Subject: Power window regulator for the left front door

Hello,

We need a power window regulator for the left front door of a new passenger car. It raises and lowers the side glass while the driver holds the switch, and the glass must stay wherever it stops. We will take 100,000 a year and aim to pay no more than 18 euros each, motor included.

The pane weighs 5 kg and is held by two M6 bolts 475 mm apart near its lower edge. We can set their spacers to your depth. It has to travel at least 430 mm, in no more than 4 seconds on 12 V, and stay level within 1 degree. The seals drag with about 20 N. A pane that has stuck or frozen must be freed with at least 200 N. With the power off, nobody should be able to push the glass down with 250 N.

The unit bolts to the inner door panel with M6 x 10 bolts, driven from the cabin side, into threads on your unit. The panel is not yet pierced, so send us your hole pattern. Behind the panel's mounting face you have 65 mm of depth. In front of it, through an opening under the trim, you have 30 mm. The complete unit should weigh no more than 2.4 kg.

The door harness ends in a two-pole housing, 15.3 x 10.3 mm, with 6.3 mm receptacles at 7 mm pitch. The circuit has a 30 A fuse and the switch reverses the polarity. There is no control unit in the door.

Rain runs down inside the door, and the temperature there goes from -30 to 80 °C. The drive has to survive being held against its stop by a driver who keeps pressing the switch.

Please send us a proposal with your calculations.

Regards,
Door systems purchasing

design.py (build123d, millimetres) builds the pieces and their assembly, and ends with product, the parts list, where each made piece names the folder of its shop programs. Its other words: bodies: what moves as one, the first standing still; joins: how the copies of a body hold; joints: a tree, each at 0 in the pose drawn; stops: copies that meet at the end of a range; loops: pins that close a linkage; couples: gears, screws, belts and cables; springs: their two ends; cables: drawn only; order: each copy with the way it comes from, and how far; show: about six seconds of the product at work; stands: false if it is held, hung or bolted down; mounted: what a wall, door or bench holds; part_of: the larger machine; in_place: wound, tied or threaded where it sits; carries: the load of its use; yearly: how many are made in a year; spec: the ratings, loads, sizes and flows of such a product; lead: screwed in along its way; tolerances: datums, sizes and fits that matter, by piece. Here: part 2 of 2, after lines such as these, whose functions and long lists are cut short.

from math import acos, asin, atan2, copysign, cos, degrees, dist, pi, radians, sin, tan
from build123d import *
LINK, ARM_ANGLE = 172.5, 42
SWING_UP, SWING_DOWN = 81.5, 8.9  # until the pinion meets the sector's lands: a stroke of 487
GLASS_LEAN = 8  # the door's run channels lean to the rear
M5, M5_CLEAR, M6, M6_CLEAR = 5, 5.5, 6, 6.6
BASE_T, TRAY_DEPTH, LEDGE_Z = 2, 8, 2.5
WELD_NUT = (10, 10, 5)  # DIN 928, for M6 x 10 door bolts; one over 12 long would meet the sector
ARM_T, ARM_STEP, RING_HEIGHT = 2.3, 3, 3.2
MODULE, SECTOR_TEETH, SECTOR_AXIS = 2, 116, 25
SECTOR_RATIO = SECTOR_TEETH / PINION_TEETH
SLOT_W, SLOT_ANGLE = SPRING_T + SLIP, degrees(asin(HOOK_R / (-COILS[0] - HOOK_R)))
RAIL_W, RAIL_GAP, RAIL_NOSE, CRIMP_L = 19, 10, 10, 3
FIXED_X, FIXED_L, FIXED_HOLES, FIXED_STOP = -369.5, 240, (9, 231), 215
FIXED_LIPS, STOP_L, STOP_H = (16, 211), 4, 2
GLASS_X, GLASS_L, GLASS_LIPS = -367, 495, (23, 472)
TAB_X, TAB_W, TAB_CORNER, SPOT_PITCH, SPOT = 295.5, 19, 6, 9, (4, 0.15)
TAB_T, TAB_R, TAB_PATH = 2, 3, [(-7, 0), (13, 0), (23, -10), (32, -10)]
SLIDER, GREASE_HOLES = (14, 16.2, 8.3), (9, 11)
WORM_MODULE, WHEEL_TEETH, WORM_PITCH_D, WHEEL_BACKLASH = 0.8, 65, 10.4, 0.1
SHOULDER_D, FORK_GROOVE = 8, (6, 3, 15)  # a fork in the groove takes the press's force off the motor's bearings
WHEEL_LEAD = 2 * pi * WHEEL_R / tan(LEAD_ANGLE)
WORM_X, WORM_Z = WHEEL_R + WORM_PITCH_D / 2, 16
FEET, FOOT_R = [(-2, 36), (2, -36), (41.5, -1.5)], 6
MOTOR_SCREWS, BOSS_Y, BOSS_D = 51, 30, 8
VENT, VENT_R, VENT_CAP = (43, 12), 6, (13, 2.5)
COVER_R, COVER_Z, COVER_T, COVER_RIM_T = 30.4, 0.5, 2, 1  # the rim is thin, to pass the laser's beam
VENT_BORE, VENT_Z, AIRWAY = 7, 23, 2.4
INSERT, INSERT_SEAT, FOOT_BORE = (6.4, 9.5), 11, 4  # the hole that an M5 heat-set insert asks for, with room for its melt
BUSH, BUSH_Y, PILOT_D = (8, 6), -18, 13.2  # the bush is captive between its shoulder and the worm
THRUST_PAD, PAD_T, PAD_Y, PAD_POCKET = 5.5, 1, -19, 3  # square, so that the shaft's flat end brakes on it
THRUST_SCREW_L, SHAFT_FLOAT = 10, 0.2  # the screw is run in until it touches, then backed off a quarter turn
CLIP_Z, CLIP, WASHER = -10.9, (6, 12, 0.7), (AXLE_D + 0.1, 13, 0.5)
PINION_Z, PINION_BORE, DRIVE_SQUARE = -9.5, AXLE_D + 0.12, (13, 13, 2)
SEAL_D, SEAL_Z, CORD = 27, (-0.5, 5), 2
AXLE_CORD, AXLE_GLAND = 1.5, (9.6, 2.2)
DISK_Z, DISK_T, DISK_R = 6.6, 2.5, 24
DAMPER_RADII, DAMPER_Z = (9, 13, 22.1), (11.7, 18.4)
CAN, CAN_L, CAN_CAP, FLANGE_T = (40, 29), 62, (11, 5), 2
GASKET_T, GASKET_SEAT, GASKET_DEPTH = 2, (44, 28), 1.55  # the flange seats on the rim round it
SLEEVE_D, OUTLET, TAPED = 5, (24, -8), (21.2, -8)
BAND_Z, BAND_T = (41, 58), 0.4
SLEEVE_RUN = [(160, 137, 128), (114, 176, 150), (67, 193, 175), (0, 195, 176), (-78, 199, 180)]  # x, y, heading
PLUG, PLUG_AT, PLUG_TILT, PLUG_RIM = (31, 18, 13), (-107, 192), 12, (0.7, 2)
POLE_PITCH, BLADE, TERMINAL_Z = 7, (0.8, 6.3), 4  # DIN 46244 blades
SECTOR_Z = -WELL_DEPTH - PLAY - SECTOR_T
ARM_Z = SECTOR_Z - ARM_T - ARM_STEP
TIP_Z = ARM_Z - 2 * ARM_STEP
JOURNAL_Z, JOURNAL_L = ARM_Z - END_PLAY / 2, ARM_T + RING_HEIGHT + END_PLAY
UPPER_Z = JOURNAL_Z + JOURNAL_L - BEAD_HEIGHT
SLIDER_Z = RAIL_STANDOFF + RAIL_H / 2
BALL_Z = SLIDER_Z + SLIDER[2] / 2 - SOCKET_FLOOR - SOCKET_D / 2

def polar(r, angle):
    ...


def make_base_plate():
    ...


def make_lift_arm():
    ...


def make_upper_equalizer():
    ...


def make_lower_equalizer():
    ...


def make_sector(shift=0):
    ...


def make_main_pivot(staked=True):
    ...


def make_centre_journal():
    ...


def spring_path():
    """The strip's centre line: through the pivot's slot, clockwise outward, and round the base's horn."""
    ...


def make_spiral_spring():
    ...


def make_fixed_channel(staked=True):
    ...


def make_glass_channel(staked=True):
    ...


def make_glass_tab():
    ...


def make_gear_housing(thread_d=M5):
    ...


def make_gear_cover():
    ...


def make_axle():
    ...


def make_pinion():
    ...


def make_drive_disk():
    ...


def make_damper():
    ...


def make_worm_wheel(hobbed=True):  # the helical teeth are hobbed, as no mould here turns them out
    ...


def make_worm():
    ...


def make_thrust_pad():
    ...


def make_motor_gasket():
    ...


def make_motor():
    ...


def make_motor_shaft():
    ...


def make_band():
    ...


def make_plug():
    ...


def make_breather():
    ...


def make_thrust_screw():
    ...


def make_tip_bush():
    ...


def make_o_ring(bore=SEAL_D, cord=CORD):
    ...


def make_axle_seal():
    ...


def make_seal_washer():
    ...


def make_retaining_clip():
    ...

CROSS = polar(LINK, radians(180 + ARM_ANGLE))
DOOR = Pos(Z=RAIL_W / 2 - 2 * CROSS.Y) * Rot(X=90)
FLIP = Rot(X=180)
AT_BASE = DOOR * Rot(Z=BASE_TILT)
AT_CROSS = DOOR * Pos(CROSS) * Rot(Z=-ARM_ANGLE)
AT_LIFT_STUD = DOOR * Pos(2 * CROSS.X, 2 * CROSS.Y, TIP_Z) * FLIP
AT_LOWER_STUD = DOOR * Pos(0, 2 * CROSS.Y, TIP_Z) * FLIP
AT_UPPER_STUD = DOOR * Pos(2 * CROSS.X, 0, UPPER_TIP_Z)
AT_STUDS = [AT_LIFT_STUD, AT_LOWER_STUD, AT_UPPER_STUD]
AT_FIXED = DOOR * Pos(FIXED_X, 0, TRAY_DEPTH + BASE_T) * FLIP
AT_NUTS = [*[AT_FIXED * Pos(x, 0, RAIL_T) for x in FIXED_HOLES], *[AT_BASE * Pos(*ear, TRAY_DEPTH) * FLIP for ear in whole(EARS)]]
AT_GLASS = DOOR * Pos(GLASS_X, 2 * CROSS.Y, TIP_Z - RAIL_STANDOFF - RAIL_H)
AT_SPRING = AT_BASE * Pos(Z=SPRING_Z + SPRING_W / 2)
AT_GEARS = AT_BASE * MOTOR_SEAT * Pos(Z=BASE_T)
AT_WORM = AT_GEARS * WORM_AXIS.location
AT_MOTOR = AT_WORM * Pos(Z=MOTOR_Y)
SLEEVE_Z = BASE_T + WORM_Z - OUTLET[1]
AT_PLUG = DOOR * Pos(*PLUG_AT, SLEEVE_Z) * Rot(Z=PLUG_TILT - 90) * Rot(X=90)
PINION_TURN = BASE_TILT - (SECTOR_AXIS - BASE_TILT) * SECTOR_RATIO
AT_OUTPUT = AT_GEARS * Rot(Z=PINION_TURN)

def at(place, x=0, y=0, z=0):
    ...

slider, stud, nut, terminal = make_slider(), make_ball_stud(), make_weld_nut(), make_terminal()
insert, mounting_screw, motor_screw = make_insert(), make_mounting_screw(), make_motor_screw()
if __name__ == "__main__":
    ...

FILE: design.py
    assembly = Compound(children=[
        AT_BASE * make_base_plate(),  # Base plate-1
        DOOR * Pos(Z=SECTOR_Z) * Rot(Z=SECTOR_AXIS) * make_sector(),  # Sector-1
        DOOR * Pos(Z=ARM_Z) * Rot(Z=180 + ARM_ANGLE) * make_lift_arm(),  # Lift arm-1
        AT_BASE * Rot(Z=SLOT_ANGLE) * make_main_pivot(),  # Main pivot-1
        AT_SPRING * make_spiral_spring(),  # Spiral spring-1
        AT_CROSS * Pos(Z=JOURNAL_Z) * Rot(Z=90) * make_centre_journal(),  # Centre journal-1
        AT_CROSS * Pos(Z=UPPER_Z) * Rot(Z=180) * make_upper_equalizer(),  # Upper equalizer-1
        AT_CROSS * Pos(Z=TIP_Z) * make_lower_equalizer(),  # Lower equalizer-1
        *[place * stud for place in AT_STUDS],  # Ball stud
        *[place * Pos(Z=SLIDER_Z) * slider for place in AT_STUDS],  # Slider
        AT_FIXED * make_fixed_channel(),  # Fixed channel-1
        *[place * nut for place in AT_NUTS],  # Weld nut
        AT_GLASS * make_glass_channel(),  # Glass channel-1
        AT_GLASS * Pos(TAB_X, 0, -TAB_T / 2) * make_glass_tab(),  # Glass tab-1
        AT_GEARS * make_gear_housing(),  # Gear housing-1
        AT_GEARS * Pos(Z=COVER_Z) * make_gear_cover(),  # Gear cover-1
        AT_GEARS * make_axle(),  # Axle-1
        AT_OUTPUT * make_pinion(),  # Pinion-1
        AT_OUTPUT * Pos(Z=DISK_Z) * make_drive_disk(),  # Drive disk-1
        AT_OUTPUT * Pos(Z=DAMPER_Z[0]) * make_damper(),  # Damper-1
        AT_OUTPUT * Pos(Z=WORM_Z) * make_worm_wheel(),  # Worm wheel-1
        AT_WORM * Rot(Z=-PINION_TURN * WHEEL_TEETH) * make_worm(),  # Worm-1
        AT_GEARS * Pos(Z=COVER_Z + COVER_T + CORD / 2) * make_o_ring(),  # O-ring-1
        AT_GEARS * Pos(Z=PINION_Z + AXLE_GLAND[1] - AXLE_CORD / 2) * make_axle_seal(),  # Axle seal-1
        AT_GEARS * Pos(Z=PINION_Z - WASHER[2]) * make_seal_washer(),  # Seal washer-1
        AT_GEARS * Pos(Z=CLIP_Z) * make_retaining_clip(),  # Retaining clip-1
        AT_GEARS * Pos(*VENT, VENT_Z) * make_breather(),  # Breather-1
        *[AT_GEARS * Pos(x, y) * FLIP * insert for x, y in FEET],  # Insert
        *[AT_GEARS * Pos(x, y, -BASE_T) * FLIP * mounting_screw for x, y in FEET],  # Mounting screw with thread lock
        AT_WORM * Pos(Z=BUSH_Y) * make_tip_bush(),  # Tip bush-1
        AT_WORM * Pos(Z=PAD_Y - PAD_T) * make_thrust_pad(),  # Thrust pad-1
        AT_WORM * Pos(Z=PAD_Y - PAD_T - THRUST_SCREW_L) * FLIP * make_thrust_screw(),  # Thrust screw with thread lock-1
        AT_MOTOR * Pos(Z=-GASKET_DEPTH) * make_motor_gasket(),  # Motor gasket-1
        AT_MOTOR * make_motor(),  # Motor-1
        AT_WORM * make_motor_shaft(),  # Motor shaft-1
        *[AT_MOTOR * Pos(side * MOTOR_SCREWS / 2, 0, FLANGE_T) * motor_screw for side in (-1, 1)],  # Motor screw
        AT_MOTOR * Pos(Z=BAND_Z[0]) * make_band(),  # Band-1
        AT_PLUG * make_plug(),  # Plug-1
        *[AT_PLUG * Pos(side * POLE_PITCH / 2, 0, TERMINAL_Z) * terminal for side in (-1, 1)],  # Terminal
    ])

OUT, IN, UP, DOWN, FRONT, REAR = [0, 1, 0], [0, -1, 0], [0, 0, 1], [0, 0, -1], [1, 0, 0], [-1, 0, 0]
REDUCTION, PINION_RPM = SECTOR_RATIO * WHEEL_TEETH, 60
SWING = [-SWING_DOWN, SWING_UP]
UPPER_RUN = [-2 * LINK * cos(radians(a)) - 2 * CROSS.X for a in (0, ARM_ANGLE + SWING_DOWN)]
LIFTS = [0, 20, 40, 60, SWING_UP, 60, 40, 20, 0]
GLASS_RUN = [SLIDER[0] / 2 + CRIMP_L - GLASS_X - GLASS_LIPS[1], 2 * CROSS.X - SLIDER[0] / 2 - CRIMP_L - GLASS_X - GLASS_LIPS[0]]
INTO_PLUG = [-cos(radians(PLUG_TILT)), 0, -sin(radians(PLUG_TILT))]
CASED, ACETAL = "case-hardening steel 16MnCr5", "acetal (POM)"
STEEL, HEADED, RESIN = "structural steel S355", "cold-heading steel C10C", "PBT-GF30"  # the strip is S355MC
# Newtons at the glass, and N mm at the motor, whose worm passes 43% on. Running, on 72 W, it lifts 5 kg of glass
# against its seals; only near a stall (24 A, 9 N m at the pinion) does it free glass that sticks
RUNNING, STALLING = (80, 80), (200, 330)
MOTOR = "DC motor 12 V 72 W, 3900 rpm, with thermal breaker and suppressor, knurled shaft"


def made(folder, material, finish="zinc steel", **words):
    return {"folder": folder, "material": material, "finish": finish, **words}


def bought(name, material, finish, **words):
    return {"bought": name, "material": material, "finish": finish, **words}


def raised(lift):
    """Joint values with the arm lifted so far, and the glass on the line of its run channels."""
    shift = polar(2 * LINK, radians(180 + ARM_ANGLE - lift)) - 2 * CROSS
    return {"motor": lift * REDUCTION, "glass run": -shift.X - shift.Y * tan(radians(GLASS_LEAN))}


def lead(aside):
    """The lead's way from the motor's outlet, under the band, to the end of its sleeve."""
    taped = [at(AT_MOTOR, x, y + aside, z) for x, y, z in [(*OUTLET, 2 * FLANGE_T), *[(*TAPED, z) for z in BAND_Z]]]
    return [["frame", point, UP] for point in taped] + [
        ["frame", at(DOOR, x, y, SLEEVE_Z - aside), [cos(radians(a)), 0, sin(radians(a))]] for x, y, a in SLEEVE_RUN]


def put(copies, way, travel):
    return {"put": copies.split(", "), "from": way, "travel": travel}


product = {
    "name": "Power window regulator", "part_of": "car door", "yearly": 100000, "stands": False,
    "mounted": ["Base plate-1", "Fixed channel-1"],
    "pieces": {
        "Base plate": made("base_plate", STEEL),
        "Lift arm": made("lift_arm", STEEL),
        "Sector": made("sector", CASED),
        "Main pivot": made("main_pivot", HEADED, "blackened steel", set=True),
        "Spiral spring": made("spiral_spring", "spring steel", "blackened steel"),
        "Upper equalizer": made("upper_equalizer", STEEL),
        "Lower equalizer": made("lower_equalizer", STEEL),
        "Centre journal": made("centre_journal", HEADED, set=True),
        "Ball stud": made("ball_stud", HEADED, set=True),
        "Slider": made("slider", ACETAL, "white plastic"),
        "Fixed channel": made("fixed_channel", STEEL, set=True),
        "Glass channel": made("glass_channel", STEEL, set=True),
        "Glass tab": made("glass_tab", STEEL),
        "Gear housing": made("gear_housing", RESIN, "black plastic"),  # its carbon black takes up the laser's beam
        "Gear cover": made("gear_cover", RESIN, "white plastic"),  # the unpigmented, laser-transparent grade
        "Axle": made("axle", CASED, "nickel"),
        "Worm": made("worm", "alloy steel 42CrMo4", "steel"),
        "Worm wheel": made("worm_wheel", ACETAL, "white plastic"),
        "Damper": made("damper", "rubber NBR", "black rubber"),
        "Drive disk": made("drive_disk", "stainless steel 304", "stainless steel"),
        "Pinion": made("pinion", CASED, "steel"),
        "Thrust pad": made("thrust_pad", "spring steel", "steel"),
        "Motor gasket": made("motor_gasket", "rubber NBR", "black rubber"),
        "Motor": bought(MOTOR, "steel", "zinc steel", grams=300),
        "Motor shaft": bought(MOTOR, "hardened shaft steel", "steel"),
        "Tip bush": bought("oiled sintered bush 5 x 8 x 6", "sintered bronze", "bronze"),
        "Weld nut": bought("square weld nut DIN 928 M6", "mild steel S235", "zinc steel",  # plated once it is welded on
                           threads=[{"male": False, "d": M6, "pitch": 1, "from": [0, 0, 0], "to": [0, 0, WELD_NUT[2]]}]),
        "Breather": bought("weld-on membrane vent 7 mm", RESIN, "light grey plastic"),
        "Band": bought("self-fusing EPDM tape 17 mm", "rubber EPDM", "black rubber"),
        "Plug": bought("2-pole 12 V supply plug for 6.3 mm blades", "PA6", "#e9ecd6 plastic"),
        "Terminal": bought("crimp blade terminal 6.3 x 0.8, 25 A", "brass C260", "brass"),
        "Mounting screw with thread lock": {"bought": "ISO7045 M5x12", "finish": "zinc flake"},
        "Thrust screw with thread lock": {"bought": "ISO4026 M5x10", "finish": "zinc flake"},
        "Motor screw": {"bought": "TAPPING 3.5x13", "finish": "zinc flake"},
        "Insert": bought("heat-set insert M5 x 9.5, 7.1 over the knurl, for a 6.4 hole", "brass C360", "brass",
                         threads=[{"male": False, "d": M5, "pitch": 0.8, "from": [0, 0, 0], "to": [0, 0, -INSERT[1]]}]),
        "Seal washer": bought("shim ring DIN 988 7 x 13 x 0.5", "stainless steel 304", "stainless steel"),
        "Retaining clip": {"bought": "DIN6799 6", "finish": "stainless steel"},
        "O-ring": {"bought": "ORING 27x2", "material": "rubber NBR"},
        "Axle seal": {"bought": "ORING 7x1.5", "material": "rubber NBR"},
    },

    "bodies": {
        "frame": ["Base plate-1"],
        "arm": ["Lift arm-1", "Sector-1", "Main pivot-1", "Ball stud-1"],
        "equalizer": ["Centre journal-1", "Upper equalizer-1", "Lower equalizer-1", "Ball stud-2", "Ball stud-3"],
        "glass channel": ["Glass channel-1", "Glass tab-1"],
        "lift slider": ["Slider-1"], "lower slider": ["Slider-2"], "upper slider": ["Slider-3"],
        # The damper lets the wheel run some 20 degrees ahead of the disk at a stall
        "output": ["Pinion-1", "Drive disk-1", "Damper-1", "Worm wheel-1", "Axle seal-1"],
        "rotor": ["Motor shaft-1", "Worm-1"],
    },
    "joins": [
        ["Sector-1", "Lift arm-1", "weld"],  # a laser lap weld, on a 32 mm circle round the pivot
        ["Centre journal-1", "Lower equalizer-1", "weld"],  # laser, round the spigot, before plating
        ["Centre journal-1", "Upper equalizer-1", "stake"],  # after plating, with fixture pins in both stud holes to keep the halves in line
        *[[f"Weld nut-{n}", "Fixed channel-1" if n < 3 else "Base plate-1", "weld"] for n in range(1, 7)],  # projection welds
        ["Glass tab-1", "Glass channel-1", "weld"],  # two projection welds
        ["Gear cover-1", "Gear housing-1", "weld"],  # laser, through the cover's clamped rim onto the rib
        ["Breather-1", "Gear housing-1", "weld"],  # ultrasonic
        ["Main pivot-1", "Lift arm-1", "stake"], ["Ball stud-1", "Lift arm-1", "stake"],
        ["Ball stud-2", "Lower equalizer-1", "stake"], ["Ball stud-3", "Upper equalizer-1", "stake"],
        ["Gear housing-1", "Axle-1", "overmould"], ["Tip bush-1", "Gear housing-1", "press"], ["Worm-1", "Motor shaft-1", "press"],
        *[[f"Insert-{n}", "Gear housing-1", "press"] for n in (1, 2, 3)],
        ["Thrust screw with thread lock-1", "Gear housing-1", "glue"],  # the thread lock keeps its setting, and seals the thread
        ["Band-1", "Motor-1", "tie"],  # tape that fuses to itself
        *[[f"Terminal-{n}", "Plug-1", "snap"] for n in (1, 2)],
        ["Slider-1", "Ball stud-1", "snap"],  # the sliders of the two ball loops snap on likewise
    ],
    "joints": [
        {"name": "motor", "type": "hinge", "on": "frame", "moves": "rotor", "at": at(AT_WORM),
         "axis": DOWN, "range": [end * REDUCTION for end in SWING]},
        {"name": "pinion", "type": "hinge", "on": "frame", "moves": "output", "at": at(AT_GEARS),
         "axis": IN, "range": [end * SECTOR_RATIO for end in SWING]},
        {"name": "lift", "type": "hinge", "on": "frame", "moves": "arm", "at": at(DOOR), "axis": OUT, "range": SWING},
        {"name": "cross", "type": "hinge", "on": "arm", "moves": "equalizer", "at": at(AT_CROSS, z=ARM_Z + RING_HEIGHT),
         "axis": IN, "range": [2 * end for end in SWING]},
        {"name": "lift ball", "type": "hinge", "on": "arm", "moves": "lift slider", "at": at(AT_LIFT_STUD, z=BALL_Z),
         "axis": IN, "range": SWING},
        # In the door the glass, which is no piece here, guides this slide and holds it
        {"name": "glass run", "type": "slide", "on": "lift slider", "moves": "glass channel", "at": at(AT_LIFT_STUD, z=BALL_Z),
         "axis": FRONT, "range": GLASS_RUN},
        {"name": "lower run", "type": "slide", "on": "glass channel", "moves": "lower slider", "at": at(AT_LOWER_STUD, z=BALL_Z),
         "axis": REAR, "range": GLASS_RUN},
        # The linkage ends this range; nut and lanced stop only keep the channel on until it is bolted to the door
        {"name": "upper run", "type": "slide", "on": "frame", "moves": "upper slider", "at": at(AT_UPPER_STUD, z=BALL_Z),
         "axis": FRONT, "range": UPPER_RUN},
    ],
    "loops": [{"between": ["lower slider", "equalizer"], "type": "ball", "at": at(AT_LOWER_STUD, z=BALL_Z), "axis": IN},
              {"between": ["upper slider", "equalizer"], "type": "ball", "at": at(AT_UPPER_STUD, z=BALL_Z), "axis": IN}],
    "couples": [{"follows": "pinion", "drive": "motor", "ratio": 1 / WHEEL_TEETH, "between": ["Worm wheel-1", "Worm-1"]},
                {"follows": "lift", "drive": "pinion", "ratio": 1 / SECTOR_RATIO, "between": ["Sector-1", "Pinion-1"]}],
    "stops": [*[{"joint": "lift", "at": end, "between": ["Sector-1", "Pinion-1"]} for end in SWING],
              *[{"joint": "glass run", "at": end, "between": ["Glass channel-1", copy]}
                for end, copy in zip(GLASS_RUN, ("Slider-2", "Slider-1"))]],
    "springs": [{"copy": "Spiral spring-1", "from": ["frame", at(AT_SPRING, *spring_path() @ 1)],
                 "to": ["arm", at(AT_SPRING, *spring_path() @ 0)]}],
    "cables": [
        {"d": SLEEVE_D, "finish": "black rubber", "through": lead(0)},
        *[{"d": 2, "finish": colour, "through": [*lead(side), ["frame", at(AT_PLUG, side * POLE_PITCH / 2, 0, TERMINAL_Z), INTO_PLUG]]}
          for side, colour in ((-1, "black plastic"), (1, "#7a2a48 plastic"))],
    ],
    "order": [
        {"group": "fixed rail", "steps": [{"put": ["Fixed channel-1"]}, put("Weld nut-1, Weld nut-2", OUT, 20)]},
        {"group": "glass rail", "steps": [{"put": ["Glass channel-1"]}, put("Glass tab-1", OUT, 20)]},
        {"group": "lower half", "steps": [{"put": ["Lower equalizer-1"]}, put("Centre journal-1", IN, 20)]},
        {"group": "arms", "steps": [  # the lift arm's raised ring is packed with grease before the cross is closed
            {"put": ["Lift arm-1"]}, put("Sector-1", IN, 20), put("Upper equalizer-1", IN, 20), put("@lower half", OUT, 20),
            put("Ball stud-1, Ball stud-2", OUT, 20), put("Ball stud-3", IN, 20), put("Slider-1, Slider-2", OUT, 20), put("Slider-3", IN, 20)]},
        {"group": "spring", "steps": [{"put": ["Spiral spring-1"]}, put("Main pivot-1", OUT, 20)]},
        {"group": "motor", "steps": [
            {"put": ["Motor-1", "Motor shaft-1"]}, put("Worm-1", DOWN, 45), {"put": ["Band-1"], "in_place": "wound"}]},
        {"group": "gear motor", "steps": [
            {"put": ["Axle-1"]}, put("Gear housing-1", OUT, 45),  # the housing is moulded round the axle
            put("Breather-1", IN, 20), put("Insert-1, Insert-2, Insert-3", OUT, 20),
            put("Thrust pad-1", UP, 80), put("Tip bush-1", UP, 80), put("Motor gasket-1", UP, 20), put("@motor", UP, 80),
            put("Motor screw-1, Motor screw-2", UP, 20), put("Thrust screw with thread lock-1", DOWN, 20),
            {**put("Worm wheel-1", OUT, 40), "lead": WHEEL_LEAD, "at": at(AT_GEARS)},
            put("Damper-1", OUT, 35), put("Drive disk-1", OUT, 30), put("Pinion-1", OUT, 30), put("O-ring-1", OUT, 25),
            put("Gear cover-1", OUT, 25), put("Axle seal-1", OUT, 20), put("Seal washer-1", OUT, 20), put("Retaining clip-1", REAR, 20)]},
        {"put": ["Base plate-1"]}, put("Weld nut-3, Weld nut-4, Weld nut-5, Weld nut-6", OUT, 20),
        {"put": ["@arms"], "path": [[-15, 0, 0], [0, 40, 0]]},
        put("@spring", IN, 30),  # it goes in slack, and is wound and hooked once the greased pivot is staked
        put("@gear motor", IN, 30),
        *[put(f"Mounting screw with thread lock-{n}", OUT, 25) for n in (1, 2, 3)],
        put("@glass rail", REAR, GLASS_L),
        {"put": ["@fixed rail"], "path": [[2 * CROSS.X - FIXED_X - FIXED_LIPS[1] - SLIDER[0] / 2 - 0.5, 0, 0], [0, -20, 0]]},
        put("Plug-1", IN, 20), put("Terminal-1, Terminal-2", [-v for v in INTO_PLUG], 30),
    ],
    "show": [{"move": raised(b), "seconds": abs(b - a) * SECTOR_RATIO / (6 * PINION_RPM), "steady": True}
             for a, b in zip(LIFTS, LIFTS[1:])],
    "tolerances": {"Gear housing": {"features": [{"at": [WORM_X, BUSH_Y + BUSH[1] / 2, WORM_Z], "size": [-0.04, 0.045]}]}},
    "carries": [{"on": ["Glass channel-1"], "newtons": 300}],
    "spec": {"volts": 12, "watts": 72, "grams": 2150, "use": "vehicle, wet", "celsius": [-30, 80],
             "mates": [[f"Weld nut-{n}", "M6"] for n in range(1, 7)],
             "work": [{"drive": "motor", "by": "motor", "out": "lift", "travel": 90, "newtons": lift * 2 * LINK, "rated": torque}
                      for lift, torque in (RUNNING, STALLING)],
             "flows": [{"of": "air", "bar": 0.05, "in": at(AT_GEARS, WORM_X + SHOULDER_D / 2 + 1.3, 20, WORM_Z),
                        "out": at(AT_GEARS, *VENT, VENT_Z - 1), "bore": 2}],
             "loads": [{"joint": "pinion", "newton_metres": 9}]},
}
